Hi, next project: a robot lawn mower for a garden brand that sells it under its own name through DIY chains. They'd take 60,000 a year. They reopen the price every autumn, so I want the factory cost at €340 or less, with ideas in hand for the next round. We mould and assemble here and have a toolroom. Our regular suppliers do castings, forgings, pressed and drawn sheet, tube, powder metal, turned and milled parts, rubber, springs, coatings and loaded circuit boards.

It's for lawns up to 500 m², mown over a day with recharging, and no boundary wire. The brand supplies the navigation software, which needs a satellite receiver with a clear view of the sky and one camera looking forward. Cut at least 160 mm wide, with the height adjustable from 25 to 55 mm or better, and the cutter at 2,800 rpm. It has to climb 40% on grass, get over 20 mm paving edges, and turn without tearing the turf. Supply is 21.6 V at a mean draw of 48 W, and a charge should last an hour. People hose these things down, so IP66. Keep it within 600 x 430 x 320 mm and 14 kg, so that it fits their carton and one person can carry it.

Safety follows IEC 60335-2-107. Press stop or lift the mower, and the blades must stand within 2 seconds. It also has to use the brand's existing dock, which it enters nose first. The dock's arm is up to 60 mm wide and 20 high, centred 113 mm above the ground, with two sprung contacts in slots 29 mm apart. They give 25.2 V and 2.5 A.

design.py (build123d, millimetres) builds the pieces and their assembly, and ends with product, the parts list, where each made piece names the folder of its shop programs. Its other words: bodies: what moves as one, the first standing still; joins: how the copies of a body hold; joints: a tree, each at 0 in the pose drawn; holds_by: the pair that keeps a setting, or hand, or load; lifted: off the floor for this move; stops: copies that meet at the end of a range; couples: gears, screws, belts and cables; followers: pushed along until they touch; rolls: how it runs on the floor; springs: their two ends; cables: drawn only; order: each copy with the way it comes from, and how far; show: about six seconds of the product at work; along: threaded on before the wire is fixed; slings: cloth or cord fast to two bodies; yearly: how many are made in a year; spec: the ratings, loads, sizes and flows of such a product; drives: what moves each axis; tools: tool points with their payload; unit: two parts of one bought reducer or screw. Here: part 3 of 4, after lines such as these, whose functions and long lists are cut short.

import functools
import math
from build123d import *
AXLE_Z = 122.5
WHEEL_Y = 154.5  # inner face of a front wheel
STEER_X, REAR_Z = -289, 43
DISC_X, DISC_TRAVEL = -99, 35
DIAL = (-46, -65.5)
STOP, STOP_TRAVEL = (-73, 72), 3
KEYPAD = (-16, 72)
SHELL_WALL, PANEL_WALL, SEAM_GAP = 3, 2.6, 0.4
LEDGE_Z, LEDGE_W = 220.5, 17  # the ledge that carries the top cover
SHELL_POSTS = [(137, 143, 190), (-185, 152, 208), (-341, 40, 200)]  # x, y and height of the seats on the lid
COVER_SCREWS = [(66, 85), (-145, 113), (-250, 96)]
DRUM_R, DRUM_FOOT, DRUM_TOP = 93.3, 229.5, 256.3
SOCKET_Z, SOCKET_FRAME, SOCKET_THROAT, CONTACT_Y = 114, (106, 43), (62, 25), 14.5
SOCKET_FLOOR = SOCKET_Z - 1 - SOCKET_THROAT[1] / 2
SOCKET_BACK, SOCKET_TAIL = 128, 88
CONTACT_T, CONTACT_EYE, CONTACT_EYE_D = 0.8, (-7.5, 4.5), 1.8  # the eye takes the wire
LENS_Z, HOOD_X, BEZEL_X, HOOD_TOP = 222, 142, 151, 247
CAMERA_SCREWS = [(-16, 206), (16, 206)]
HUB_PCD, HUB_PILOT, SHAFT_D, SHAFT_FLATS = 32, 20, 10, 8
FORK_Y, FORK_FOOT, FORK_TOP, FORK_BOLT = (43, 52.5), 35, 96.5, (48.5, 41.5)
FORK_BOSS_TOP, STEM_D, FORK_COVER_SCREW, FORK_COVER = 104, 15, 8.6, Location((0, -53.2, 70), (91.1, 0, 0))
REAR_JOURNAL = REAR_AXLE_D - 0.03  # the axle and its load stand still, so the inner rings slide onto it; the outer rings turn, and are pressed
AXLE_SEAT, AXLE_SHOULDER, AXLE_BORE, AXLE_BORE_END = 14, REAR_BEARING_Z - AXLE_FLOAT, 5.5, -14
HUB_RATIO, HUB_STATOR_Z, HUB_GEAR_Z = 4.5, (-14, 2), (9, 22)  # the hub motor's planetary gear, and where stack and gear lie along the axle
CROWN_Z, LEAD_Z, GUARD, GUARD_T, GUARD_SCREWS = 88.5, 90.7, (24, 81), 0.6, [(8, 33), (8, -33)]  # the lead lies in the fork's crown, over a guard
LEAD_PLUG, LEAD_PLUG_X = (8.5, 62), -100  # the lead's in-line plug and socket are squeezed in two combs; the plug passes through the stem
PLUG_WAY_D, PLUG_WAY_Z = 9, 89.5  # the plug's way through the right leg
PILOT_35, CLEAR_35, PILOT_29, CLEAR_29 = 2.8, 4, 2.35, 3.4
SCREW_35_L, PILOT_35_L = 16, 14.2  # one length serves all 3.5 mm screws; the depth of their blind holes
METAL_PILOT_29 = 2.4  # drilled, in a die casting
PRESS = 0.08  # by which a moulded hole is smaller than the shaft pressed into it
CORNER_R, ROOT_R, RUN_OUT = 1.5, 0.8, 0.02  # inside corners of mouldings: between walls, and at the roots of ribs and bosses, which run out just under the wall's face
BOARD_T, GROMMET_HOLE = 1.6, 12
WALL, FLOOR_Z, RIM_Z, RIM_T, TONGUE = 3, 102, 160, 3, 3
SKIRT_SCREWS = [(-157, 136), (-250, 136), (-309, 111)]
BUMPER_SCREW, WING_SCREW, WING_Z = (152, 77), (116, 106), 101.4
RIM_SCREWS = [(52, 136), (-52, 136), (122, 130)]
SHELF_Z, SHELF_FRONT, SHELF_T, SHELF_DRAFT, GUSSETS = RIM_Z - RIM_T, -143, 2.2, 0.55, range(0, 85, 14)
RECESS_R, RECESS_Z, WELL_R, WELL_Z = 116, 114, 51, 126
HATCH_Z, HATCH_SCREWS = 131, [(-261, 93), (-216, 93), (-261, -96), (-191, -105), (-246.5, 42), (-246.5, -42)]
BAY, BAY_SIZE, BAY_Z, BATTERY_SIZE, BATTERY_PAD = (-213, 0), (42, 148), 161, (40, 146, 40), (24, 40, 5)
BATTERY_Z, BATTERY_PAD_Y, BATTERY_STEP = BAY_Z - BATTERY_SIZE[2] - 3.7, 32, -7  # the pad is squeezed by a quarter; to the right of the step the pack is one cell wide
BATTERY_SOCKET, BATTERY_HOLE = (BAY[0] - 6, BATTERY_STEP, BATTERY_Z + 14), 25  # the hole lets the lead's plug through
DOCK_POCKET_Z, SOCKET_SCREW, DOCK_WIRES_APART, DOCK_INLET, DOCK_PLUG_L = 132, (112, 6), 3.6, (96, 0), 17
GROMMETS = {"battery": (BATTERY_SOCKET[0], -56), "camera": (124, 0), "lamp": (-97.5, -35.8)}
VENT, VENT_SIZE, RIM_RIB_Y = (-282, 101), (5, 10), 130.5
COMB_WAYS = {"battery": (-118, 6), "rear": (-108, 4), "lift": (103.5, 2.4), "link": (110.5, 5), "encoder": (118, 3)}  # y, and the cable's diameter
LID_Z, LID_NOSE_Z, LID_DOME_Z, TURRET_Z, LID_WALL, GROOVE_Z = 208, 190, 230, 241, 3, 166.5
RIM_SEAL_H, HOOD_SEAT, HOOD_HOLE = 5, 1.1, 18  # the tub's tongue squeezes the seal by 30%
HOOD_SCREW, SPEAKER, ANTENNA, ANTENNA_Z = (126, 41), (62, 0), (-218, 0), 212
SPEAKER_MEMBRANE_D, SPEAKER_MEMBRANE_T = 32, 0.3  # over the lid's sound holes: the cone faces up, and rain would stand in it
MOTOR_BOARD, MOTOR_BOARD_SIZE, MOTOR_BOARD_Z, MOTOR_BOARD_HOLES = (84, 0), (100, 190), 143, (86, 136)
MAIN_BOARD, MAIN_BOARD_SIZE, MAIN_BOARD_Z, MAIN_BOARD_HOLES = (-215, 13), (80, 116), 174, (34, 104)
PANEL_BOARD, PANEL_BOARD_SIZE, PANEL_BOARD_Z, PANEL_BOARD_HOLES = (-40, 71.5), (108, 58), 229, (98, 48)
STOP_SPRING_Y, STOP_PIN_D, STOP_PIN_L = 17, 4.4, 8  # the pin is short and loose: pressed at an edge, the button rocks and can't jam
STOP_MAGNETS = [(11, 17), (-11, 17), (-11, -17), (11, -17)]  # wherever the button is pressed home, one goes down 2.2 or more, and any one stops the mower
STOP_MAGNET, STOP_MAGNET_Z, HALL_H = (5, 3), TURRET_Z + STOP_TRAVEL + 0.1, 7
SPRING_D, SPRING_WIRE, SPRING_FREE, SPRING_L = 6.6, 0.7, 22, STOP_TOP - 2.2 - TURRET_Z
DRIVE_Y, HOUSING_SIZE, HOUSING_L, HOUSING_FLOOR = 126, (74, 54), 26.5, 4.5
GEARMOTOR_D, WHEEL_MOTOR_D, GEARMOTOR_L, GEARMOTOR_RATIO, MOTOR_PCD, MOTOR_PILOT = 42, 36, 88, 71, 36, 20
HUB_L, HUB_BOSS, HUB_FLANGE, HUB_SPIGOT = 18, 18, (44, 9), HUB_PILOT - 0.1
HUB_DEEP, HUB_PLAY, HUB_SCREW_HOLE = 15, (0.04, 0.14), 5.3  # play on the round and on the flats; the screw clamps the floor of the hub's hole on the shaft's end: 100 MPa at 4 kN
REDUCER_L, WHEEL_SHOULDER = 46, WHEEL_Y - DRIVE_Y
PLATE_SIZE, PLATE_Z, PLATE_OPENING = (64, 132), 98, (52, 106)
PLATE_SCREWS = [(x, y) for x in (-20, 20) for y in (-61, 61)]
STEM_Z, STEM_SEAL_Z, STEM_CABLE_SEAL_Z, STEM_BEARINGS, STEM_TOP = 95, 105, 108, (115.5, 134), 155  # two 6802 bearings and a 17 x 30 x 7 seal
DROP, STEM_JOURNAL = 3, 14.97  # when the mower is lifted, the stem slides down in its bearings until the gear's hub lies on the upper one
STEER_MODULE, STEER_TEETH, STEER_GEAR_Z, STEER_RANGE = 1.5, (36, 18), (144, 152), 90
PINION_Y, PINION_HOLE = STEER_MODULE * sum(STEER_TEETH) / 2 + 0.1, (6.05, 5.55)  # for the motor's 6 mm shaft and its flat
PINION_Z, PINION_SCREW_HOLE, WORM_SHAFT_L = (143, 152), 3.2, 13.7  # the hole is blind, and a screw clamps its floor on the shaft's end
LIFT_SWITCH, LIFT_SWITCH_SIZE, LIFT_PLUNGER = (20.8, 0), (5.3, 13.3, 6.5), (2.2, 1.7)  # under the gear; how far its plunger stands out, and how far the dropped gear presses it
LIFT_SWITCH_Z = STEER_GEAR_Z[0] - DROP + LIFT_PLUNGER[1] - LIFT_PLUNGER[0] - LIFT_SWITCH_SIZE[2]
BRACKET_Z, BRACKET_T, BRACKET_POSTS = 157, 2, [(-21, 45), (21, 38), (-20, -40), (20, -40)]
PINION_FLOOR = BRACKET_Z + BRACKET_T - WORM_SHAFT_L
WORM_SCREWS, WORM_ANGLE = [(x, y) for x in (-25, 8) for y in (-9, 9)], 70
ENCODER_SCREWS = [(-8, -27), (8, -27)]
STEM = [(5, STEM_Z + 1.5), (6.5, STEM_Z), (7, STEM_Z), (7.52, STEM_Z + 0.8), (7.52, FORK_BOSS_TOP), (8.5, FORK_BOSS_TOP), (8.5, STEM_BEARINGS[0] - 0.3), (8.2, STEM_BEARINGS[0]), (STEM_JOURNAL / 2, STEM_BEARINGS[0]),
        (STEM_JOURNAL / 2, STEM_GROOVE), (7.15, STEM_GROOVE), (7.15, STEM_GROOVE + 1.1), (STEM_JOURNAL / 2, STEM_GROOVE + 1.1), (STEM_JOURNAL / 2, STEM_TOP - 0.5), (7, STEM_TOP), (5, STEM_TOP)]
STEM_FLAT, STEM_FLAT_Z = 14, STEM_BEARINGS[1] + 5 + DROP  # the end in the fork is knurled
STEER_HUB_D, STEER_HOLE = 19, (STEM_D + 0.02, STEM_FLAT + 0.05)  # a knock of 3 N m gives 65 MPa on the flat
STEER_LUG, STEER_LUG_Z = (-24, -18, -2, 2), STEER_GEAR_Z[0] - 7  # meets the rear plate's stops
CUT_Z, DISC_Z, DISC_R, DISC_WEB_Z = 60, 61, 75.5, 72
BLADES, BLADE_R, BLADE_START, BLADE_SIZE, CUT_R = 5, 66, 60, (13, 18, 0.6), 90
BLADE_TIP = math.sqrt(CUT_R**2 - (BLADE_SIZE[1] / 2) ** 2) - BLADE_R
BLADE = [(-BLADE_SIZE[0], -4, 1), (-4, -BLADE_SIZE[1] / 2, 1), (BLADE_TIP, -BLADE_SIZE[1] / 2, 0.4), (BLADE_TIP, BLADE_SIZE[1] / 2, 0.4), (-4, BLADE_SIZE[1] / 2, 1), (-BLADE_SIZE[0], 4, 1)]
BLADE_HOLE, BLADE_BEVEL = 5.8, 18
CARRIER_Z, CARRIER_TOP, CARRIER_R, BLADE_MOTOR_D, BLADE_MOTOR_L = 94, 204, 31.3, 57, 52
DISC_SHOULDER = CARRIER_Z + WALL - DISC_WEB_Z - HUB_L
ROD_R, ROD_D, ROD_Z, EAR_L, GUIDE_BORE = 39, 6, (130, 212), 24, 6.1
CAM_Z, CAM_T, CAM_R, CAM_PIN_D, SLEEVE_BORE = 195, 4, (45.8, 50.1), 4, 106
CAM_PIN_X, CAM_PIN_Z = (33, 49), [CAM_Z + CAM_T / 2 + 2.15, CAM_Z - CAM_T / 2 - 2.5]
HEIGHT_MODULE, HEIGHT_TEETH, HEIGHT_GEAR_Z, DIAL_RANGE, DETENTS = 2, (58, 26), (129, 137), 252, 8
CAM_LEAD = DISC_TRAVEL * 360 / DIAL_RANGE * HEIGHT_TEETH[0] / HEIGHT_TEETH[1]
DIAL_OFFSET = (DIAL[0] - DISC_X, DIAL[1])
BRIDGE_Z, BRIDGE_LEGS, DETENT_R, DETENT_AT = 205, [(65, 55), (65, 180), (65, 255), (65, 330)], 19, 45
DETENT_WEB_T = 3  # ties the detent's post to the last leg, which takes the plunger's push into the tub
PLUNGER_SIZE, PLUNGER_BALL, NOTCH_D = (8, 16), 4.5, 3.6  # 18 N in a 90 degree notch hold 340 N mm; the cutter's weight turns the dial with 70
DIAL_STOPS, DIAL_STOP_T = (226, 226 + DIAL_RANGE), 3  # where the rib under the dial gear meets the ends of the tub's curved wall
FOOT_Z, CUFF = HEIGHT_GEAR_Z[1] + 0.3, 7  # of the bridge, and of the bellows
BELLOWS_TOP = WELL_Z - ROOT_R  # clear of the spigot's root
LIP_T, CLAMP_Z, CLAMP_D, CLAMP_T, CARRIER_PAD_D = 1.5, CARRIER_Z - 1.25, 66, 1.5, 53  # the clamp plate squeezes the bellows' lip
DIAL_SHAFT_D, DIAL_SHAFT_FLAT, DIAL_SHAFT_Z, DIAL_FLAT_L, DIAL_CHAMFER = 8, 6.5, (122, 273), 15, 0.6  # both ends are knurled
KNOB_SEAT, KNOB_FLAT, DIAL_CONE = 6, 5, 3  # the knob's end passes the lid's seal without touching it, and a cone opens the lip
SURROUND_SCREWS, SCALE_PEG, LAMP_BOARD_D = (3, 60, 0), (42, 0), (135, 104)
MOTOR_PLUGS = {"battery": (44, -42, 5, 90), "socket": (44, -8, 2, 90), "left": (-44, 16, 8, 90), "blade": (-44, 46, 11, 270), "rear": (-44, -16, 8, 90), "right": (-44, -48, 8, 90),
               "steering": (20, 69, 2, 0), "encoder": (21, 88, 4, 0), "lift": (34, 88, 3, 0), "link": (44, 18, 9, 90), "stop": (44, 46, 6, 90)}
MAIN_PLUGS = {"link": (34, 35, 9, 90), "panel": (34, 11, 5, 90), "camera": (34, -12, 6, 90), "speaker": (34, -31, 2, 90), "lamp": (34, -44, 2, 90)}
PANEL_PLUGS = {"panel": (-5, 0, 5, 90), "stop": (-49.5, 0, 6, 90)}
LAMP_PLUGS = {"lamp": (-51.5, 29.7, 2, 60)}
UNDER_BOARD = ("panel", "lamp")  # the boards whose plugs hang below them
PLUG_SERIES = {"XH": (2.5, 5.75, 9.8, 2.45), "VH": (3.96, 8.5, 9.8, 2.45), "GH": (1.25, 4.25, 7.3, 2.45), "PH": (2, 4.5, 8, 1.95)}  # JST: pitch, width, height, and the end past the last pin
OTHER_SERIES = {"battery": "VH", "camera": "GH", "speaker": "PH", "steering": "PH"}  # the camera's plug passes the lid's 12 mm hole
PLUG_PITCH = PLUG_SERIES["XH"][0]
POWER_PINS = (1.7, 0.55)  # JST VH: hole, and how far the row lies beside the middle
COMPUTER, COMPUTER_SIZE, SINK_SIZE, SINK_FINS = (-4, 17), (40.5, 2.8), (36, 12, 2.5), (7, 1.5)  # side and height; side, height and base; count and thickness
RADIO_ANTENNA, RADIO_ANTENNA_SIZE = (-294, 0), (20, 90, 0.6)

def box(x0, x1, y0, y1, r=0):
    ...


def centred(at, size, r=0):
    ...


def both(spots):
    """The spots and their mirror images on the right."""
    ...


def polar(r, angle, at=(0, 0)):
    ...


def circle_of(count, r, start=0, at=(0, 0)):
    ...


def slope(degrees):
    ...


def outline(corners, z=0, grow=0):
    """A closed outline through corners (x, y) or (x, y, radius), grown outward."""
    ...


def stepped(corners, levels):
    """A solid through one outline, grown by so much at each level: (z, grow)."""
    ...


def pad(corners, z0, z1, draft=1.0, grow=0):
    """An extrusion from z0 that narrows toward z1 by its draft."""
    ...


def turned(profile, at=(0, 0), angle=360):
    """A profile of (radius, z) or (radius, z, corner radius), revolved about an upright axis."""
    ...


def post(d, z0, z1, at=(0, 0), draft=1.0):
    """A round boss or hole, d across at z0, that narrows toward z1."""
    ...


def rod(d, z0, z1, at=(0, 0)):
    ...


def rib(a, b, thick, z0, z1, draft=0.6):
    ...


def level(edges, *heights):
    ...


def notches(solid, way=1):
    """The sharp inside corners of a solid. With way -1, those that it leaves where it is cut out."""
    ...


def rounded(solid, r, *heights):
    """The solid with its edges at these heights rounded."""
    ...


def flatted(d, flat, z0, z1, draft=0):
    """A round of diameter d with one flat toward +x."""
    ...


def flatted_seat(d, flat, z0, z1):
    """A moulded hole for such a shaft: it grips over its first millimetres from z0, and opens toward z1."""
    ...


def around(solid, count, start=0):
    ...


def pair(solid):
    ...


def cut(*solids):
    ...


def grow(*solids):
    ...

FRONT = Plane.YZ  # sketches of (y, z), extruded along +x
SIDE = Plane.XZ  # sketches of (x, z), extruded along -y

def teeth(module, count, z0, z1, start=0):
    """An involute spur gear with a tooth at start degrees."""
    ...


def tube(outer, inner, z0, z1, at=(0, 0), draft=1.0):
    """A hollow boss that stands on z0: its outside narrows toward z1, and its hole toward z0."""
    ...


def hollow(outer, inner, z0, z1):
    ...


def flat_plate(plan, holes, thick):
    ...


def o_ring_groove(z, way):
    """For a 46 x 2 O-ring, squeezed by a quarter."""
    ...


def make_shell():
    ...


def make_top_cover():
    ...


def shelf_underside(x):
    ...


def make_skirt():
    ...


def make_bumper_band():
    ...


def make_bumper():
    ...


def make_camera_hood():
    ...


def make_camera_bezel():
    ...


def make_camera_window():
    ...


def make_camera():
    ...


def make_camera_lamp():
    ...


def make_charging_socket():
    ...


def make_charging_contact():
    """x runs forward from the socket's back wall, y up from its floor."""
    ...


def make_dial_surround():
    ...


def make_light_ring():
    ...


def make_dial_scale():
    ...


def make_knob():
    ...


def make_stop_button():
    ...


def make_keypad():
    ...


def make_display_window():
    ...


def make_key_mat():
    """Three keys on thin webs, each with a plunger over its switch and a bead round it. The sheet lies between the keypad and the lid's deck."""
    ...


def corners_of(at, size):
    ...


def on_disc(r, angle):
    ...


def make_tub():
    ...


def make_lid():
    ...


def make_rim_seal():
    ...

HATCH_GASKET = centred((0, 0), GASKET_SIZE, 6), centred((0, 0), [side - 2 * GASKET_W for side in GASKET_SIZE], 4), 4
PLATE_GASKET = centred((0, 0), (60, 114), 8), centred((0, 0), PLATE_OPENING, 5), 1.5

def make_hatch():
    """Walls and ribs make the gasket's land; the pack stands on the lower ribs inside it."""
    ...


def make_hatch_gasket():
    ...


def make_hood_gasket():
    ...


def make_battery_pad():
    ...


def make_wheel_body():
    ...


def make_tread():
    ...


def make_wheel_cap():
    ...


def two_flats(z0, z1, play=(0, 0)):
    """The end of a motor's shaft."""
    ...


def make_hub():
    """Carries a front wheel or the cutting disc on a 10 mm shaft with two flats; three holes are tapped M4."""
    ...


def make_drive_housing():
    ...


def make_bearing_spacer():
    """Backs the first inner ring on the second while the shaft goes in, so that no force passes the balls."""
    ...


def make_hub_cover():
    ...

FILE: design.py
def fork_casting():
    inner, outer = FORK_Y
    with BuildPart() as fork:
        grow(pad(box(-13, 13, -outer - 1.2, outer + 1.2, 2), FORK_TOP, CROWN_Z, 1.1))
        grow(*pair(pad(box(-12.85, 12.85, inner - 1, outer + 1.05, 1.8), CROWN_Z, FORK_FOOT, 1.1)))
        grow(post(25, FORK_TOP - 1, FORK_BOSS_TOP, draft=2))
        cut(pad(box(-8.5, 8.5, -inner + 2, inner - 2, 2), CROWN_Z - 0.5, STEM_Z - 0.5, 4))
        grow(*[post(6, STEM_Z, CROWN_Z, at, 3) for at in GUARD_SCREWS])
        for side in (1, -1):
            cut(pad(box(-5.5, 5.5, side * 38, side * 58), FORK_FOOT - 1, REAR_Z + REAR_JOURNAL / 2, 1.8))  # the slot for the axle's flats
        cut(*pair(pad(box(-5, 5, -58, -46.5), REAR_Z, FORK_TOP + 1, 1.2)))  # the way of the lead; into the crown it is drilled
        cut(post(14.6, FORK_BOSS_TOP, STEM_Z - 2, draft=1))  # cored, to be reamed
    return fork.part


def make_fork():
    with BuildPart() as fork:
        grow(fork_casting())
        cut(rod(STEM_D, STEM_Z - 2, FORK_BOSS_TOP + 1), *[rod(METAL_PILOT_29, CROWN_Z - 1, FORK_TOP + 1, at) for at in GUARD_SCREWS])
        cut(SIDE * rod(PLUG_WAY_D, FORK_Y[0] - 5, FORK_Y[1] + 2, (0, PLUG_WAY_Z)))
        for side in (-1, 1):
            at = (side * FORK_BOLT[0], FORK_BOLT[1])
            cut(FRONT * rod(3.4, 0, -14, at), FRONT * rod(3, 0, 14, at))
            cut(FORK_COVER * turned([(0, 1), (METAL_PILOT_29 / 2, 1), (METAL_PILOT_29 / 2, -8.4), (0, -9.1)], (side * FORK_COVER_SCREW, 0)))
    return fork.part


def fork_cover_room():
    """What the leg and the lead take."""
    return pad(box(-13.5, 13.5, -38, 21), -6, 0, 3), pad(box(-3.2, 3.2, -32, 20, 1), -1, 2.9, 6)


def make_fork_cover():
    """Lies on the right leg, and leans with its draft; its z points outward."""
    plan = box(-15.2, 15.2, -24, 17.5, 3)
    with BuildPart() as cover:
        grow(pad(plan, -5, 1.8), stepped(box(-5.4, 5.4, -34, 17, 2), [(0, 0), (4.6, -0.8)]))
        cut(*fork_cover_room())
        cut(*[rod(CLEAR_29, -1, 3, (side * FORK_COVER_SCREW, 0)) for side in (-1, 1)])
    return cover.part


GUARD_PLAN, GUARD_HOLES = centred((0, 0), GUARD, 2), [(CLEAR_29, at) for at in GUARD_SCREWS]


def make_lead_guard():
    """Shuts the fork's crown over the tyre."""
    return flat_plate(GUARD_PLAN, GUARD_HOLES, GUARD_T)


def make_stem():
    with BuildPart() as stem:
        with BuildSketch(Plane.XZ):
            Polygon(*STEM, align=None)
        revolve(axis=Axis.Z)
        cut(pad(box(STEM_FLAT - 7.5, 9, -8, 8), STEM_FLAT_Z, STEM_TOP + 1, 0))
    return stem.part


def make_rear_plate():
    (lower, upper), seal_top = STEM_BEARINGS, STEM_SEAL_Z + 7
    top, seat = PLATE_Z + WALL, 24.1 / 2  # the bearings are bonded in: a moulded seat would pinch them or let go
    switch, end = centred(LIFT_SWITCH, LIFT_SWITCH_SIZE[:2]), LIFT_SWITCH_SIZE[1] / 2
    with BuildPart() as tower:
        grow(turned([(0, top - 1), (18.3, top - 1), (18, seal_top + 3, 1.6), (15.2, seal_top + 3.5, 1.2), (14.8, upper + 5), (0, upper + 5)]))
        grow(*[rib(polar(14.2, a), polar(23.5, a), 3, top - 1, STEER_GEAR_Z[0] - DROP - 0.5) for a in (180 - STEER_RANGE - 19, 180 + STEER_RANGE + 19)])  # the stops
        grow(*[post(7, BRACKET_Z, top - 1, at, -0.6) for at in BRACKET_POSTS], *[rib((x, y), (x * 0.42, y * 0.2), 2.2, top - 1, 125) for x, y in BRACKET_POSTS])
        grow(*pair(rib((12, end), (LIFT_SWITCH[0] + 4.5, end), 3.4, top - 1, LIFT_SWITCH_Z + 3, 0.55)))  # the lift switch lies across two ribs
        fillet([edge for edge in notches(tower.part) if edge.bounding_box().size.Z > 0.05], ROOT_R)
    with BuildPart() as plate:
        grow(pad(centred((0, 0), PLATE_SIZE, 6), PLATE_Z, FLOOR_Z, 0.6))
        cut(pad(PLATE_GASKET[0], top, FLOOR_Z, 0, 0.2))
        grow(tower.part)
        cut(pad(switch, LIFT_SWITCH_Z, LIFT_SWITCH_Z + 3, 0, 0.1))
        cut(turned([(0, PLATE_Z - 1), (15.6, PLATE_Z - 1), (15.4, STEM_SEAL_Z - 0.5), (15, STEM_SEAL_Z), (15, seal_top), (12.6, seal_top), (12.5, lower - 0.5), (seat, lower), (seat, lower + 5), (11, lower + 5),
                    (10.8, upper), (seat, upper), (seat, upper + 4.5), (12.5, upper + 5), (12.5, upper + 6), (0, upper + 6)]))
        cut(*[post(PILOT_29, BRACKET_Z, BRACKET_Z - 16, at, 0.55) for at in BRACKET_POSTS], *[post(4.4, PLATE_Z - 1, BRACKET_Z - 18.5, at, 0.6) for at in BRACKET_POSTS])
        cut(*[post(CLEAR_29, PLATE_Z, FLOOR_Z, at, -0.6) for at in PLATE_SCREWS])
        fillet([edge for edge in level(notches(plate.part), top) if abs(edge.center().X) < 27 and abs(edge.center().Y) < 53], 0.6)  # all but the gasket's seat
    return plate.part


def webbed_gear(module, count, z0, z1, hub, start=0):
    """A moulded gear, cored from below between hub and rim."""
    return teeth(module, count, z0, z1, start) - tube(module * (count - 2.5) - 5.4, hub, z0 - 1, z1 - 3, draft=1)


def steering_teeth(z0, z1):
    return teeth(STEER_MODULE, STEER_TEETH[0], z0, z1)


def steering_lug(z0, z1):
    return pad(box(*STEER_LUG, 0.8), z0, z1, 0)


def make_steering_gear():
    """Its flat underside works the lift switch at any angle."""
    z0, z1 = STEER_GEAR_Z
    with BuildPart() as gear:
        grow(steering_teeth(z0, z1), rod(STEER_HUB_D, STEM_FLAT_Z, z0), steering_lug(STEER_LUG_Z, z0))
        cut(flatted(*STEER_HOLE, STEM_FLAT_Z, z1))
    return gear.part


def pinion_teeth(z0, z1):
    return teeth(STEER_MODULE, STEER_TEETH[1], z0, z1, 90 - WORM_ANGLE + 10)


def make_steering_pinion():
    z0, z1 = PINION_Z
    with BuildPart() as pinion:
        grow(pinion_teeth(z0, z1))
        cut(flatted(*PINION_HOLE, PINION_FLOOR, z1), rod(PINION_SCREW_HOLE, z0, z1))
    return pinion.part


def worm_screws():
    return [polar(y, WORM_ANGLE + 90, polar(-x, WORM_ANGLE, (0, PINION_Y))) for x, y in WORM_SCREWS]


BRACKET = box(-26.5, 26.5, -46, 73.5, 8)
BRACKET_HOLES = [(CLEAR_29, at) for at in BRACKET_POSTS + worm_screws() + ENCODER_SCREWS] + [(11, (0, PINION_Y)), (12, (0, 0)), (8, (0, -16.5))]


def make_steering_bracket():
    return flat_plate(BRACKET, BRACKET_HOLES, BRACKET_T)


# Cutter and height mechanism, about the disc's axis


def blade_angles():
    return [BLADE_START + k * 360 / BLADES for k in range(BLADES)]


def make_disc():
    lobes = [(*polar(r, angle + turn), round_) for angle in blade_angles() for r, turn, round_ in ((49, 0, 7), (74, 19, 20), (74, 53, 20))]
    body = lambda wall: [stepped(lobes, [(DISC_Z - 1 + wall, wall * 0.8), (DISC_Z + 4 + wall, wall * 0.8 - 1.8)]),
                         turned([(0, DISC_Z + 3), (41 + wall / 2, DISC_Z + 3 + wall), (24 + wall / 2, DISC_WEB_Z + wall), (0, DISC_WEB_Z + wall)])]
    with BuildPart() as disc:
        grow(post(2 * DISC_R, DISC_Z, DISC_Z + WALL, draft=3), *body(WALL))
        grow(*[post(9.4, DISC_Z + 1, DISC_Z + 9, polar(BLADE_R, angle)) for angle in blade_angles()])
        cut(*body(0))
        cut(rod(HUB_PILOT, DISC_Z, 80), *[rod(4.5, DISC_Z, 80, at) for at in circle_of(3, HUB_PCD / 2)])
        cut(*[rod(5, DISC_Z - 1, DISC_Z + 7.4, polar(BLADE_R, angle)) for angle in blade_angles()])
        fillet([edge for edge in notches(disc.part) if DISC_Z + 2 < edge.center().Z < DISC_Z + 7], 1)
    return disc.part


def make_blade():
    _, wide, thick = BLADE_SIZE
    with BuildPart() as blade:
        with BuildSketch():
            add(Face(outline(BLADE)))
            Circle(BLADE_HOLE / 2, mode=Mode.SUBTRACT)
        extrude(amount=thick)
        cut(*pair(FRONT * pad([(wide / 2, 0), (wide / 2, thick), (wide / 2 - thick / slope(BLADE_BEVEL), thick)], -BLADE_SIZE[0] - 1, BLADE_TIP + 1, 0)))
    return blade.part


@functools.cache
def carrier_blank():
    floor, ears = CARRIER_Z + WALL, CARRIER_TOP - EAR_L
    with BuildPart() as carrier:
        grow(post(2 * CARRIER_R, CARRIER_Z, CARRIER_TOP, draft=-0.52), tube(24, 20.6, CARRIER_Z + 1, CARRIER_Z - 8))  # the ring makes a labyrinth with the hub
        grow(post(CARRIER_PAD_D, CARRIER_Z + 1, CLAMP_Z, draft=3))
        for side in (-1, 1):
            grow(post(12.4, CARRIER_TOP, ears, (0, side * ROD_R), 0.6), rib((0, side * 30), (0, side * 36), 3.6, CARRIER_TOP, ears + 1))
            grow(pad(box(side * 30, side * 44.8, -4.1, 4.1), CARRIER_TOP, CAM_PIN_Z[1] - 4.2, 0.6))
        cut(rounded(post(BLADE_MOTOR_D + 0.5, floor, CARRIER_TOP + 1, draft=-0.52), 1, floor), o_ring_groove(floor, -1), post(ROD_D - 0.1, CARRIER_TOP + 1, ears - 1, (0, ROD_R), 0.6))
        cut(pad(centred((0, -ROD_R), (ROD_D + 0.2, ROD_D + 1), ROD_D / 2 - 0.1), ears, CARRIER_TOP + 1, -0.55))  # the second rod only keeps it from turning
        cut(rod(MOTOR_PILOT, CLAMP_Z, floor + 1), *[rod(4.5, CLAMP_Z, floor + 1, at) for at in circle_of(4, MOTOR_PCD / 2, 45)])
    return carrier.part


def make_carrier():
    with BuildPart() as carrier:
        grow(carrier_blank())
        cut(*[FRONT * rod(CAM_PIN_D, side * 28, side * 46, (0, z)) for z in CAM_PIN_Z for side in (-1, 1)])
        cut(rod(GUIDE_BORE, CARRIER_TOP - EAR_L, CARRIER_TOP, (0, ROD_R)))
    return carrier.part


def mesh_angle():
    """The direction from the disc's axis to the dial's."""
    return math.degrees(math.atan2(DIAL_OFFSET[1], DIAL_OFFSET[0]))


def make_sleeve():
    """A gear ring with two left-handed ramps of a two-start thread."""
    z0, z1 = HEIGHT_GEAR_Z
    sweep, sections = 360 * DISC_TRAVEL / CAM_LEAD, []
    for k in range(15):
        angle = -12 + (sweep + 24) * k / 14
        top = CAM_Z - angle * CAM_LEAD / 360 + CAM_T / 2
        wall = lambda z: CAM_R[1] - (z - z1) * slope(0.6)
        corners = [(wall(z1 - 1), z1 - 1), (wall(z1 - 1) + 2.8, z1 - 1), (wall(top) + 2.8, top), (CAM_R[0] + 0.1, top), (CAM_R[0], top - CAM_T), (wall(top - CAM_T), top - CAM_T)]
        sections.append(Wire.make_polygon([(r, ((top - CAM_T / 2 - z) * slope(3.2) + (r - CAM_R[0]) * slope(6)) * (k / 7 - 1), z) for r, z in corners]).rotate(Axis.Z, angle))
    with BuildPart() as sleeve:
        grow(teeth(HEIGHT_MODULE, HEIGHT_TEETH[0], z0, z1, mesh_angle()), *around(Solid.make_loft(sections), 2))
        cut(post(SLEEVE_BORE, z0 - 1, z1 - 2.5, draft=0.6), post(101.2, z0, z1, draft=0.6))
    return sleeve.part


def make_dial_gear():
    z0, z1 = HEIGHT_GEAR_Z
    count = HEIGHT_TEETH[1]
    with BuildPart() as gear:
        grow(webbed_gear(HEIGHT_MODULE, count, z0, z1, 15.8, mesh_angle() + 180 + 180 / count))
        grow(post(13, z0 + 1, DIAL_SHAFT_Z[0], draft=0.6))
        cut(*flatted_seat(DIAL_SHAFT_D - PRESS, DIAL_SHAFT_FLAT - PRESS, z1, DIAL_SHAFT_Z[0] - 1))
        cut(*[turned([(0, z1 - 1.2), (NOTCH_D / 2 - 1.2, z1 - 1.2), (NOTCH_D / 2, z1), (0, z1)], polar(DETENT_R, DETENT_AT - k * DIAL_RANGE / (DETENTS - 1))) for k in range(DETENTS)])
        grow(rib(polar(7.2, DIAL_STOPS[0]), polar(21.5, DIAL_STOPS[0]), DIAL_STOP_T, z1 - 2.5, z0 + 0.4))  # the stop
    return gear.part


DIAL_NECK = DIAL_SHAFT_Z[1] - DIAL_FLAT_L
DIAL_TOP = [(KNOB_SEAT / 2 - DIAL_CHAMFER, DIAL_SHAFT_Z[1]), (KNOB_SEAT / 2, DIAL_SHAFT_Z[1] - DIAL_CHAMFER), (KNOB_SEAT / 2, DIAL_NECK), (DIAL_SHAFT_D / 2, DIAL_NECK - DIAL_CONE)]


def make_dial_shaft():
    (z0, z1), r = DIAL_SHAFT_Z, DIAL_SHAFT_D / 2
    with BuildPart() as shaft:
        with BuildSketch(Plane.XZ):
            Polygon((0, z0), (r - DIAL_CHAMFER, z0), (r, z0 + DIAL_CHAMFER), *DIAL_TOP[::-1], (0, z1), align=None)
        revolve(axis=Axis.Z)
        cut(pad(box(DIAL_SHAFT_FLAT - r, 5, -5, 5), z0, z0 + DIAL_FLAT_L, 0), pad(box(KNOB_FLAT - KNOB_SEAT / 2, 5, -5, 5), DIAL_NECK, z1, 0))
    return shaft.part


DETENT = polar(DETENT_R, DETENT_AT, DIAL_OFFSET)


def bridge_blank():
    top, rod_top, legs = BRIDGE_Z + WALL, ROD_Z[1] + 0.3, [polar(*leg) for leg in BRIDGE_LEGS]
    plan = [(52, 72, 14), (-16, 62, 30), (-84, 0, 14), (-29, -76, 14), (62, -82, 14), (83, -48, 14)]
    with BuildPart() as bridge:
        grow(pad(plan, BRIDGE_Z, top, 0), *[post(16, FOOT_Z, BRIDGE_Z + 1, at, -0.8) for at in legs], post(13.6, FOOT_Z, BRIDGE_Z + 1, DETENT, -0.8))
        grow(rib(legs[-1], DETENT, DETENT_WEB_T, BRIDGE_Z + 1, FOOT_Z, 0.52))
        fillet([edge for edge in notches(bridge.part) if edge.center().Z < BRIDGE_Z - 1], ROOT_R)
        grow(*[post(11, top - 1, rod_top + 2.4, (0, side * ROD_R)) for side in (-1, 1)], post(13.4, top - 1, top + 6, DIAL_OFFSET), tube(56.6, 52, top - 1, top + 6))
        cut(*[post(11, FOOT_Z + WALL, top + 1, at, -0.8) for at in legs], *[rod(CLEAR_35, FOOT_Z - 1, FOOT_Z + 4, at) for at in legs])
        cut(post(9, FOOT_Z + 14, top + 1, DETENT, -0.8), post(6.4, FOOT_Z - 1, FOOT_Z + 15, DETENT, -0.55))
        cut(rod(ROD_D + 0.05, BRIDGE_Z - 1, rod_top, (0, ROD_R)), pad(centred((0, -ROD_R), (ROD_D + 0.05, ROD_D + 0.7), ROD_D / 2 - 0.1), BRIDGE_Z - 1, rod_top, 0))  # one rod stands in a slot
        cut(rod(DIAL_SHAFT_D + 0.25, BRIDGE_Z - 1, top + 7, DIAL_OFFSET), post(51.8, top + 1, BRIDGE_Z - 1, draft=0.6))
        fillet([edge for edge in level(notches(bridge.part), FOOT_Z + WALL, BRIDGE_Z, top) if not (edge.is_closed and 25.5 < edge.radius < 27)], 1.2)
    return bridge.part


def make_bridge():
    """Holds the rods' tops, the dial shaft and the detent, in a hole tapped M8; its feet keep the sleeve and the dial gear down."""
    with BuildPart() as bridge:
        grow(bridge_blank())
        cut(rod(PLUNGER_SIZE[0], FOOT_Z - 1, FOOT_Z + 15, DETENT))
    return bridge.part


CLAMP_HOLES = [(25, (0, 0))] + [(4.5, at) for at in circle_of(4, MOTOR_PCD / 2, 45)]


def make_clamp_plate():
    with BuildPart() as plate:
        with BuildSketch():
            Circle(CLAMP_D / 2)
            for d, at in CLAMP_HOLES:
                with Locations(at):
                    Circle(d / 2, mode=Mode.SUBTRACT)
        extrude(amount=CLAMP_T)
    return plate.part


def make_bellows():
    z0, z1, folds = CARRIER_Z + CUFF + 0.5, WELL_Z - 8.8, 3
    pitch = (z1 - z0 - 1) / folds
    lip, foot = CARRIER_PAD_D / 2 + 0.5, CARRIER_Z - LIP_T
    inner, outer = [(lip, foot), (lip, CARRIER_Z), (CARRIER_R - 0.6, CARRIER_Z), (CARRIER_R - 0.6, z0 + 0.9)], [(CARRIER_R + 1.4, foot), (CARRIER_R + 1.4, z0)]
    for k in range(folds):
        crest, root = z0 + 0.5 + (k + 0.5) * pitch, z0 + 0.5 + (k + 1) * pitch
        inner += [(46, crest - 0.3), (46, crest + 0.3)] + ([(34, root - 1.2), (34, root + 1.2)] if k < folds - 1 else [(35.6, root - 0.6), (35.7, BELLOWS_TOP)])
        outer += [(47, crest - 1.15), (47, crest + 1.15)] + ([(35, root - 0.35), (35, root + 0.35)] if k < folds - 1 else [(37.2, root + 0.1), (37.2, BELLOWS_TOP)])
    with BuildPart() as bellows:
        with BuildSketch(Plane.XZ):
            Polygon(*outer, *inner[::-1], align=None)
        revolve(axis=Axis.Z)
    return bellows.part


# Circuit boards, bare


def bare_board(size, holes):
    with BuildPart() as board:
        with BuildSketch():
            RectangleRounded(*size, 3)
            with GridLocations(*holes, 2, 2):
                Circle(1.6, mode=Mode.SUBTRACT)
        extrude(amount=BOARD_T)
    return board.part


def make_motor_board():
    (x, y, ways, _), (hole, aside), pitch = MOTOR_PLUGS["battery"], POWER_PINS, PLUG_SERIES["VH"][0]
    with BuildPart() as board:
        grow(bare_board(MOTOR_BOARD_SIZE, MOTOR_BOARD_HOLES))
        with Locations((x - aside, y, BOARD_T)), GridLocations(0, pitch, 1, ways):
            Hole(hole / 2)
    return board.part


def make_main_board():
    return bare_board(MAIN_BOARD_SIZE, MAIN_BOARD_HOLES)


def make_panel_board():
    return bare_board(PANEL_BOARD_SIZE, PANEL_BOARD_HOLES)


def make_lamp_board():
    count, r, start = SURROUND_SCREWS
    with BuildPart() as board:
        with BuildSketch():
            Circle(LAMP_BOARD_D[0] / 2)
            Circle(LAMP_BOARD_D[1] / 2, mode=Mode.SUBTRACT)
            with PolarLocations(r, count, start):
                Circle(1.6, mode=Mode.SUBTRACT)
        extrude(amount=BOARD_T)
    return board.part


def sink_section():
    (side, high, base), (count, thick) = SINK_SIZE, SINK_FINS
    fins = [-side / 2 + k * (side - thick) / (count - 1) for k in range(count)]
    comb = [corner for y in fins for corner in ((y, base), (y, high), (y + thick, high), (y + thick, base))]
    return [(-side / 2, 0), *comb[1:-1], (side / 2, 0)]


def make_heat_sink():
    with BuildPart() as sink:
        with BuildSketch(Plane.YZ):
            Polygon(*sink_section()[::-1], align=None)
        extrude(amount=SINK_SIZE[0] / 2, both=True)
    return sink.part


def make_stop_spring():
    with BuildPart() as spring:
        grow(hollow(SPRING_D, SPRING_D - 2 * SPRING_WIRE, 0, SPRING_L))
    return spring.part


# Bought parts


def revolved(profile, *holes):
    with BuildPart() as part:
        grow(turned(profile))
        if holes:
            cut(*holes)
    return part.part


def ring(outer, inner, high):
    return revolved([(inner / 2, 0), (outer / 2, 0), (outer / 2, high), (inner / 2, high)])


def cross(wide, top):
    return [pad(box(-a, a, -b, b), top + 0.1, top - wide / 2.4, 5) for a, b in ((wide / 2, 0.45), (0.45, wide / 2))]


def socket(flats, top, deep):
    return pad(circle_of(6, flats / math.sqrt(3)), top - deep, top + 0.1, 0)


def make_tapping_screw(d, length):
    head, high = {2.2: (4.2, 1.8), 2.9: (5.5, 2.4), 3.5: (6.6, 2.9)}[d]
    return revolved([(0, -length), (d / 10, -length), (d / 2, 0.8 * d - length), (d / 2, 0), (head / 2, 0), (head / 2, high * 0.55), (head / 3, high), (0, high)], *cross(d, high))


def make_pan_screw(length):
    return revolved([(0, -length), (1.15, -length), (1.5, 0.35 - length), (1.5, 0), (2.8, 0), (2.8, 1.1), (1.6, 2.4), (0, 2.4)], *cross(2.8, 2.4))


def make_button_screw(d, length):
    head, high, key = {4: (7.6, 2.2, 2.5), 5: (9.5, 2.75, 3)}[d]
    return revolved([(0, -length), (d * 0.39, -length), (d / 2, d * 0.12 - length), (d / 2, 0), (head / 2, 0), (head / 2, high * 0.15),
                     (head * 0.42, high * 0.55), (head * 0.22, high), (0, high)], socket(key, high, high * 0.6))


def make_cap_screw(length):
    return revolved([(0, -length), (1.6, -length), (2, 0.4 - length), (2, 0), (3.5, 0), (3.5, 3.6), (3.1, 4), (0, 4)], socket(3, 4, 2.2))


def make_countersunk_screw(length):
    return revolved([(0, -length), (1.2, -length), (1.5, 0.3 - length), (1.5, -1.86), (3.36, 0), (0, 0)], socket(2, 0, 1.3))


def make_blade_screw():
    return revolved([(0, -7), (2, -7), (2, -1.2), (2.75, -1.2), (2.75, 0), (5, 0), (5, 0.6), (2.5, 2.2), (0, 2.2)], *cross(4, 2.2))


def make_bearing(bore, outside, wide):
    """Inner and outer ring."""
    split = bore + (outside - bore) * 0.32
    return ring(split, bore, wide), ring(outside, split + 0.5, wide)


def make_shaft_seal(bore, outside):
    a, b = bore / 2, outside / 2
    return revolved([(a + 1, 0), (b, 0), (b, 6.5), (b - 0.4, 7), (b - 1.3, 7), (b - 1.3, 1.4), (a + 2, 1.4), (a + 1.8, 5.6), (a + 0.8, 5.6), (a, 4.6), (a, 4.2), (a + 1, 2)])


def make_o_ring():
    with BuildPart() as o_ring:
        Torus(24, 1)
    return o_ring.part


def make_grommet(panel, bore, apart=0, hole=GROMMET_HOLE):
    """As fitted: its web grips one cable, or two wires so far apart."""
    r = hole / 2
    return revolved([(r - 1.3, -1.5), (r + 2, -1.5), (r + 2, 0), (r, 0), (r, panel), (r + 0.8, panel), (r, panel + 1.6), (0, panel + 1.6), (0, 1), (r - 1.4, 1)],
                    *[rod(bore, 0, panel + 2, (x, 0)) for x in {-apart / 2, apart / 2}])

def make_cable_seal():
    """As fitted in the stem: its three ribs are squeezed by a fifth."""
    r = STEM[0][0]
    return revolved([(2, 0), *[corner for z in (0, 3.5, 7) for corner in ((r - 1, z), (r, z + 1), (r, z + 2), (r - 1, z + 3))], (2, 10)])


def make_dock_inlet():
    """A panel socket, from its flange outside the wall; the plug goes 5 deep into it."""
    r = GROMMET_HOLE / 2
    return revolved([(0, 9), (r - 1.5, 9), (r - 1.5, 7), (r, 7), (r, 0), (r + 2, 0), (r + 2, -2), (4, -2), (4, 3), (0, 3)])


def make_dock_inlet_nut():
    with BuildPart() as nut:
        with BuildSketch():
            RegularPolygon(7.5, 6, major_radius=False)
            Circle(GROMMET_HOLE / 2, mode=Mode.SUBTRACT)
        extrude(amount=3)
    return nut.part


def make_dock_plug():
    return revolved([(0, 3), (3.6, 3), (4, 2.6), (4, -2), (6, -2), (6, -12), (4, -DOCK_PLUG_L), (0, -DOCK_PLUG_L)])


def make_contact_sleeve():
    """As shrunk over a contact's tail and the end of its wire."""
    with BuildPart() as sleeve:
        grow(FRONT * pad(centred((4.5, CONTACT_T / 2), (6.2, 3), 0.9), -2.5, -13, 0))
        cut(FRONT * pad(centred((4.5, CONTACT_T / 2), (5.05, CONTACT_T + 0.05)), -2, -11, 0))
    return sleeve.part


def make_lead_plug():
    (d, length), wire = LEAD_PLUG, COMB_WAYS["rear"][1]
    half = [(0, length / 2), (wire / 2 + 0.5, length / 2), (d / 2, length / 2 - 8), (d / 2, 0.4)]
    return revolved([*half, (d / 2 - 0.4, 0), *[(r, -z) for r, z in half[::-1]]])


def make_lift_switch():
    wide, long, high = LIFT_SWITCH_SIZE
    with BuildPart() as switch:
        grow(pad(centred((0, 0), (wide, long)), 0, high, 0))
        cut(rod(2.3, 1, high))
    return switch.part


def motor_face():
    return [rod(4, -8, 0, at) for at in circle_of(4, MOTOR_PCD / 2, 45)]


def output_shaft(shoulder):
    """A 10 mm shaft with two flats for the hub, tapped M5 in its end."""
    r, end = SHAFT_D / 2, shoulder + HUB_DEEP
    return turned([(0, -4), (r, -4), (r, end - 0.4), (r - 0.4, end), (2.5, end), (2.5, end - 14), (0, end - 14)]) - (rod(2 * SHAFT_D, shoulder - 1, end) - two_flats(shoulder - 1, end))


def make_wheel_reducer():
    r = GEARMOTOR_D / 2
    return revolved([(5.05, -3.9), (5.05, 2), (MOTOR_PILOT / 2 - 0.02, 2), (MOTOR_PILOT / 2 - 0.02, 0), (r - 0.5, 0), (r, -0.5), (r, -REDUCER_L),
                     (3, -REDUCER_L), (3, 3 - REDUCER_L), (17.5, 3 - REDUCER_L), (17.5, -10), (13, -10), (13, -3.9)], *motor_face())


def make_wheel_output():
    with BuildPart() as output:
        grow(output_shaft(WHEEL_SHOULDER), rod(24, -11, -4), rod(34, 3.5 - REDUCER_L, -10.5))
        cut(rod(8, -REDUCER_L, 12 - REDUCER_L))
    return output.part


def make_wheel_stator():
    r, end = WHEEL_MOTOR_D / 2, -GEARMOTOR_L
    return revolved([(2.55, -REDUCER_L), (r, -REDUCER_L), (r, end + 1), (r - 1, end), (0, end), (0, end + 2), (2.55, end + 2), (2.55, end + 8), (11.4, end + 8), (11.4, -REDUCER_L - 4), (2.55, -REDUCER_L - 4)])


def make_wheel_rotor():
    end = -GEARMOTOR_L
    return revolved([(0, end + 2.1), (2.5, end + 2.1), (2.5, end + 8.5), (11, end + 8.5), (11, -REDUCER_L - 4.5), (2.5, -REDUCER_L - 4.5),
                     (2.5, 4 - REDUCER_L), (3.9, 4 - REDUCER_L), (3.9, 11.9 - REDUCER_L), (0, 11.9 - REDUCER_L)])


def make_blade_stator():
    r, end = BLADE_MOTOR_D / 2, -BLADE_MOTOR_L
    return revolved([(5.05, -9), (5.05, 2), (MOTOR_PILOT / 2 - 0.05, 2), (MOTOR_PILOT / 2 - 0.05, 0), (r - 1, 0), (r, -1), (r, end + 1),
                     (r - 1, end), (0, end), (0, end + 2), (5.05, end + 2), (5.05, end + 9), (14.4, end + 9), (14.4, -9)], *motor_face())


def make_blade_rotor():
    with BuildPart() as rotor:
        grow(output_shaft(DISC_SHOULDER), rod(10, 2.1 - BLADE_MOTOR_L, -3), rod(28, 9.1 - BLADE_MOTOR_L, -9.1))
    return rotor.part


def make_hub_stator():
    z0, z1 = HUB_STATOR_Z
    with BuildPart() as stator:
        grow(hollow(41, AXLE_SEAT + 0.05, z0, z1), hollow(36, 21, z0 - 3, z1 + 3))
        cut(*around(pad(box(18.5, 22, -1, 1), z0 - 1, z1 + 1, 0), 12))
    return stator.part


def make_hub_rotor():
    """The bell with the magnets, its bearings and the sun gear."""
    (z0, z1), (g0, g1), bore = HUB_STATOR_Z, HUB_GEAR_Z, AXLE_SEAT / 2 + 0.03
    return revolved([(bore, z1 + 0.3), (9.8, z1 + 0.3), (9.8, z1 + 4), (21, z1 + 4), (21, z0), (24.2, z0), (24.2, g0 - 0.5), (10, g0 - 0.5), (10, g1 - 5.3), (bore, g1 - 5.3)])


def make_hub_carrier():
    """Holds the three stepped planets still on the axle."""
    g0, g1 = HUB_GEAR_Z
    with BuildPart() as carrier:
        grow(hollow(40, AXLE_SEAT + 0.05, g1 - 5, g1), *[rod(11.6, g0, g1 - 5, at) for at in circle_of(3, 16)])
    return carrier.part


def make_worm_gearbox():
    with BuildPart() as gearbox:
        grow(pad(box(-31.5, 14.5, -16, 16, 3), -25, 0, 0), rod(10, 0, 0.8), FRONT * turned([(0, -31.5), (12.2, -31.5), (12.2, -62.5, 1.5), (4.9, -62.5), (4.9, -64.9), (0, -64.9)], (0, -12.5)))
        cut(rod(6.1, -24, 1), *[rod(3, -5, 0, at) for at in WORM_SCREWS])
    return gearbox.part


def make_worm_shaft():
    end = WORM_SHAFT_L
    return revolved([(0, -23.9), (3, -23.9), (3, end - 0.3), (2.7, end), (1.5, end), (1.5, end - 7), (0, end - 7)], pad(box(2.5, 4, -4, 4), 6, end + 1, 0))


def make_encoder():
    with BuildPart() as encoder:
        grow(pad(box(-12, 12, -31, -11, 2), 0, 6, 0), rod(7.6, -3.6, 0, (0, -16.5)))
        cut(*[rod(3, 0, 5, at) for at in ENCODER_SCREWS])
    return encoder.part


def make_circlip():
    with BuildPart() as circlip:
        grow(hollow(18.6, 14.3, 0, 1), pad(box(8, 11, -3.6, 3.6, 1), 0, 1, 0))
        cut(pad(box(6, 12, -0.6, 0.6), -1, 2, 0), *[rod(1.7, -1, 2, (9.4, y)) for y in (-2.1, 2.1)])
    return circlip.part


def make_pin(d, length):
    return revolved([(0, 0), (d / 2 - 0.4, 0), (d / 2, 0.6), (d / 2, length - 0.6), (d / 2 - 0.4, length), (0, length)])


def make_plunger_body():
    r, end, room = PLUNGER_SIZE[0] / 2, -PLUNGER_SIZE[1], PLUNGER_BALL / 2 + 0.05
    return revolved([(0, end), (r - 0.6, end), (r, end + 0.6), (r, -0.6), (r - 0.6, 0), (room, 0), (room, -9.9), (0, -9.9)], pad(box(-5, 5, -0.6, 0.6), end - 1, end + 1.5, 0))


def make_plunger_ball():
    with BuildPart() as ball:
        Sphere(PLUNGER_BALL / 2)
    return ball.part


def make_battery():
    """Four cells lie at its left end and two at its right, which leaves room for the socket and for the hand that plugs it."""
    wide, long, high = BATTERY_SIZE
    with BuildPart() as battery:
        grow(pad(centred((0, 0), BATTERY_SIZE, 6), 0, high, 0))
        fillet(battery.edges().group_by(Axis.Z)[-1], 3)
        cut(pad(box(-wide, 0, -long, BATTERY_STEP), 0, high, 0))
    return battery.part


def make_antenna():
    with BuildPart() as antenna:
        grow(rod(72, 0, 1), pad(centred((0, 0), (38, 38), 4), 1, 7, 0), pad(centred((0, 0), (26, 26), 3), 7, 11, 0), rod(34, -5, 0))
        cut(*[rod(CLEAR_29, -1, 2, at) for at in circle_of(3, 31)])
    return antenna.part


def slab(long, wide, thick):
    with BuildPart() as part:
        Box(long, wide, thick, align=(Align.CENTER, Align.CENTER, Align.MIN))
    return part.part


def make_speaker():
    return revolved([(0, -5.5), (8, -5.5), (8, -3.5), (17, -1.8), (18, -1.8), (18, 0), (16, 0), (6, -1.5), (0, -1)])


def make_speaker_membrane():
    with BuildPart() as membrane:
        grow(rod(SPEAKER_MEMBRANE_D, 0, SPEAKER_MEMBRANE_T))
    return membrane.part


def make_plug(series, ways):
    """A keyed header with its plug in it."""
    pitch, wide, high, end = PLUG_SERIES[series]
    half, rim = (ways - 1) * pitch / 2 + end, high - 2.8
    with BuildPart() as plug:
        grow(pad(box(-half, half, -wide / 2, wide / 2), 0, rim, 0), pad(box(0.8 - half, half - 0.8, 0.8 - wide / 2, wide / 2 - 0.8), rim, high, 0))
        cut(*[pad(box(x - 0.6, x + 0.6, -wide, 0.8 - wide / 2), 2.5, rim, 0) for x in (2 - half, half - 2)])
    return plug.part


# Places

DOWN = Rot(180, 0, 0)
WHEEL_SPIN = {1: 0, -1: 4}


def at(spot, z, turn=0):
    return Location((spot[0], spot[1], z), (0, 0, turn))


def plug_piece(name, ways):
    return {"VH": "Battery plug", "GH": "Camera plug", "PH": "Small plug"}.get(OTHER_SERIES.get(name), f"Plug {ways}-way")


def outward(side, y):
    """On the front axle, with z pointing out on that side and y up."""
    return Plane((0, side * y, AXLE_Z), x_dir=(-side, 0, 0), z_dir=(0, side, 0)).location


SIDES = (1, -1)
DRIVES = [outward(side, DRIVE_Y) for side in SIDES]
WHEELS = [outward(side, WHEEL_Y) * Rot(0, 0, WHEEL_SPIN[side]) for side in SIDES]
SHAFTS = [place * Rot(0, 0, WHEEL_SPIN[side]) for place, side in zip(DRIVES, SIDES)]
STEER, CUTTER, ON_DIAL = Pos(STEER_X, 0), Pos(DISC_X, 0), Pos(*DIAL)
REAR = Plane((STEER_X, 0, REAR_Z), x_dir=(-1, 0, 0), z_dir=(0, 1, 0)).location
REAR_ENDS = [REAR, REAR * DOWN]
WORM = at((STEER_X, PINION_Y), BRACKET_Z + BRACKET_T, WORM_ANGLE + 180) * DOWN
BLADE_MOTOR, DISC_HUB = at((DISC_X, 0), CARRIER_Z + WALL) * DOWN, at((DISC_X, 0), DISC_WEB_Z + HUB_L) * DOWN
PIVOTS = [at(on_disc(BLADE_R, angle), 0, angle) for angle in blade_angles()]
BALL_Z = HEIGHT_GEAR_Z[1] - NOTCH_D / 2 + PLUNGER_BALL / math.sqrt(2)  # seated in a notch
CONTACTS = [Location((SOCKET_BACK, y + CONTACT_T / 2, SOCKET_FLOOR), (90, 0, 0)) for y in (CONTACT_Y, -CONTACT_Y)]
BOARDS = {"motor": at(MOTOR_BOARD, MOTOR_BOARD_Z), "main": at(MAIN_BOARD, MAIN_BOARD_Z), "panel": at(PANEL_BOARD, PANEL_BOARD_Z), "lamp": at(DIAL, DRUM_TOP)}
PLUGS = [(board, name, plug_piece(name, ways), BOARDS[board] * (at((x, y), 0, turn) * DOWN if board in UNDER_BOARD else at((x, y), BOARD_T, turn)))
         for board, plugs in (("motor", MOTOR_PLUGS), ("main", MAIN_PLUGS), ("panel", PANEL_PLUGS), ("lamp", LAMP_PLUGS)) for name, (x, y, ways, turn) in plugs.items()]

if __name__ == "__main__":
    screw_35, screw_29, screw_29_long, screw_m4 = make_tapping_screw(3.5, SCREW_35_L), make_tapping_screw(2.9, 9.5), make_tapping_screw(2.9, 13), make_button_screw(4, 12)
    screw_22, screw_m3, screw_m3_long, screw_m5 = make_tapping_screw(2.2, 6.5), make_pan_screw(6), make_pan_screw(25), make_button_screw(5, 12)
    cap_screw, countersunk, blade_screw, screw_29_short = make_cap_screw(10), make_countersunk_screw(12), make_blade_screw(), make_tapping_screw(2.9, 6.5)
    (wheel_inner, wheel_outer), (stem_inner, stem_outer), (rear_inner, rear_outer) = make_bearing(10, 22, 6), make_bearing(15, 24, 5), make_bearing(12, 24, 6)
    wheel_seal, rear_seal, o_ring, spacer, housing = make_shaft_seal(10, 22), make_shaft_seal(REAR_JOURNAL, 22), make_o_ring(), make_bearing_spacer(), make_drive_housing()
    reducer, output, stator, rotor = make_wheel_reducer(), make_wheel_output(), make_wheel_stator(), make_wheel_rotor()
    hub, wheel_body, tread, cap, hub_cover = make_hub(), make_wheel_body(), make_tread(), make_wheel_cap(), make_hub_cover()
    blade, contact, spring, magnet = make_blade(), make_charging_contact(), make_stop_spring(), make_pin(*STOP_MAGNET)
    guide_rod, cam_pin = make_pin(ROD_D, ROD_Z[1] - ROD_Z[0]), make_pin(CAM_PIN_D, CAM_PIN_X[1] - CAM_PIN_X[0])
    insert, sleeve = revolved([(2, -6), (2.5, -6), (2.5, 0), (2, 0)]), make_contact_sleeve()
    plug = {plug_piece(name, ways): make_plug(OTHER_SERIES.get(name, "XH"), ways) for name, (_, _, ways, _) in (MOTOR_PLUGS | MAIN_PLUGS).items()}
    plugs = lambda piece: [place * plug[piece] for _, _, kind, place in PLUGS if kind == piece]
    assembly = Compound(children=[
        Location() * make_tub(),  # Tub-1
        Location() * make_lid(),  # Lid-1
        Location() * make_rim_seal(),  # Rim seal-1
        Location() * make_hatch(),  # Hatch-1
        at(BAY, HATCH_Z - HATCH_GASKET[2]) * make_hatch_gasket(),  # Hatch gasket-1
        at(BAY, BATTERY_Z) * make_battery(),  # Battery-1
        at((BAY[0], BATTERY_PAD_Y), BAY_Z - BATTERY_PAD[2]) * make_battery_pad(),  # Battery pad-1
        at(VENT, FLOOR_Z + WALL) * slab(VENT_SIZE[0] + 5, VENT_SIZE[1] + 5, 0.3),  # Vent membrane-1
        at(GROMMETS["battery"], BAY_Z + WALL) * DOWN * make_grommet(WALL, COMB_WAYS["battery"][1], hole=BATTERY_HOLE),  # Battery grommet-1
        at(DOCK_INLET, DOCK_POCKET_Z) * make_dock_inlet(),  # Dock inlet-1
        at(DOCK_INLET, DOCK_POCKET_Z + WALL) * make_dock_inlet_nut(),  # Dock inlet nut-1
        at(DOCK_INLET, DOCK_POCKET_Z) * make_dock_plug(),  # Dock plug-1
        at(GROMMETS["camera"], LID_NOSE_Z) * DOWN * make_grommet(LID_WALL, 3.2),  # Camera grommet-1
        at(GROMMETS["lamp"], LID_DOME_Z, LAMP_PLUGS["lamp"][3]) * DOWN * make_grommet(LID_WALL, 1.2, PLUG_PITCH),  # Lamp grommet-1
        *[at(spot, RIM_Z - RIM_T) * DOWN * screw_35 for spot in both(RIM_SCREWS)],  # Rim screw
        *[at(spot, shelf_underside(spot[0] - 3)) * DOWN * screw_35 for spot in both(SKIRT_SCREWS)],  # Skirt screw
        *[at(spot, SHELF_Z - PANEL_WALL - 0.11) * DOWN * screw_35 for spot in both([BUMPER_SCREW])],  # Upper bumper screw
        *[at(spot, HATCH_Z - WALL) * DOWN * screw_35 for spot in HATCH_SCREWS],  # Hatch screw
        Location() * make_shell(),  # Shell-1
        Location() * make_top_cover(),  # Top cover-1
        Location() * make_skirt(),  # Skirt-1
        Location() * make_bumper(),  # Bumper-1
        Location() * make_bumper_band(),  # Bumper band-1
        *[at((x, y), z - LID_WALL) * DOWN * screw_35 for x, y, z in both(SHELL_POSTS)],  # Shell screw
        *[at(spot, LEDGE_Z - SHELL_WALL) * DOWN * screw_35 for spot in both(COVER_SCREWS)],  # Cover screw
        *[at(spot, WING_Z - PANEL_WALL - 0.03) * DOWN * screw_35 for spot in both([WING_SCREW])],  # Bumper screw
        Location() * make_charging_socket(),  # Charging socket-1
        *[place * contact for place in CONTACTS],  # Charging contact
        *[place * sleeve for place in CONTACTS],  # Contact sleeve
        *[at(spot, SOCKET_FLOOR - 1.59) * DOWN * screw_35 for spot in both([SOCKET_SCREW])],  # Socket screw
        at(GROMMETS["camera"], LID_NOSE_Z - HOOD_SEAT) * make_hood_gasket(),  # Hood gasket-1
        Location() * make_camera_hood(),  # Camera hood-1
        Location() * make_camera_bezel(),  # Camera bezel-1
        Location() * make_camera_window(),  # Camera window-1
        Location() * make_camera(),  # Camera-1
        Location() * make_camera_lamp(),  # Camera lamp-1
        *[Location((HOOD_X - 2.6, y, z), (0, -90, 0)) * screw_22 for y, z in CAMERA_SCREWS],  # Camera screw
        *[at(spot, LID_NOSE_Z + 2.6) * screw_35 for spot in both([HOOD_SCREW])],  # Hood screw
        ON_DIAL * make_dial_surround(),  # Dial surround-1
        ON_DIAL * make_light_ring(),  # Light ring-1
        ON_DIAL * make_dial_scale(),  # Dial scale-1
        ON_DIAL * make_knob(),  # Knob-1
        *[at(spot, DRUM_TOP - PANEL_WALL) * DOWN * screw_29_long for spot in circle_of(*SURROUND_SCREWS, DIAL)],  # Surround screw
        Pos(*STOP) * make_stop_button(),  # Stop button-1
        *[at((STOP[0], STOP[1] + side * STOP_SPRING_Y), TURRET_Z) * spring for side in SIDES],  # Stop spring
        *[Pos(*STOP) * at(spot, STOP_MAGNET_Z) * magnet for spot in STOP_MAGNETS],  # Stop magnet
        Pos(*KEYPAD) * make_keypad(),  # Keypad-1
        Pos(*KEYPAD) * make_display_window(),  # Display window-1
        Pos(*KEYPAD) * make_key_mat(),  # Key mat-1
        BOARDS["motor"] * make_motor_board(),  # Motor board-1
        BOARDS["main"] * make_main_board(),  # Main board-1
        BOARDS["panel"] * make_panel_board(),  # Panel board-1
        BOARDS["lamp"] * make_lamp_board(),  # Lamp board-1
        *[at(spot, z + BOARD_T) * screw_29 for middle, holes, z in ((MOTOR_BOARD, MOTOR_BOARD_HOLES, MOTOR_BOARD_Z), (MAIN_BOARD, MAIN_BOARD_HOLES, MAIN_BOARD_Z)) for spot in corners_of(middle, holes)],  # Board screw
        *[at(spot, PANEL_BOARD_Z) * DOWN * screw_29 for spot in corners_of(PANEL_BOARD, PANEL_BOARD_HOLES)],  # Panel board screw
        *plugs("Plug 2-way"),  # Plug 2-way
        *plugs("Plug 3-way"),  # Plug 3-way
        *plugs("Plug 4-way"),  # Plug 4-way
        *plugs("Plug 5-way"),  # Plug 5-way
        *plugs("Plug 6-way"),  # Plug 6-way
        *plugs("Plug 8-way"),  # Plug 8-way
        *plugs("Plug 9-way"),  # Plug 9-way
        *plugs("Plug 11-way"),  # Plug 11-way
        *plugs("Small plug"),  # Small plug
        *plugs("Camera plug"),  # Camera plug
        *[*plugs("Battery plug"), Plane(BATTERY_SOCKET, x_dir=(0, 0, 1), z_dir=(0, -1, 0)).location * plug["Battery plug"]],  # Battery plug
        BOARDS["main"] * at(COMPUTER, BOARD_T) * slab(COMPUTER_SIZE[0], *COMPUTER_SIZE),  # Computer module-1
        BOARDS["main"] * at(COMPUTER, BOARD_T + COMPUTER_SIZE[1]) * slab(SINK_SIZE[0], SINK_SIZE[0], 0.5),  # Thermal tape-1
        BOARDS["main"] * at(COMPUTER, BOARD_T + COMPUTER_SIZE[1] + 0.5) * make_heat_sink(),  # Heat sink-1
        at(RADIO_ANTENNA, LID_Z - LID_WALL) * DOWN * slab(*RADIO_ANTENNA_SIZE),  # Radio antenna-1
        at(ANTENNA, ANTENNA_Z) * make_antenna(),  # Satellite antenna-1
        *[at(spot, ANTENNA_Z) * DOWN * screw_29 for spot in circle_of(3, 31, 0, ANTENNA)],  # Antenna screw
        at(SPEAKER, LID_Z - LID_WALL) * make_speaker(),  # Speaker-1
        at(SPEAKER, LID_Z) * make_speaker_membrane(),  # Speaker membrane-1
        *[place * housing for place in DRIVES],  # Drive housing
        *[place * Pos(0, 0, 0.75) * o_ring for place in DRIVES],  # Drive O-ring
        *[place * reducer for place in DRIVES],  # Wheel reducer
        *[place * stator for place in DRIVES],  # Wheel motor stator
        *[place * rotor for place in DRIVES],  # Wheel motor rotor
        *[place * output for place in SHAFTS],  # Wheel reducer output
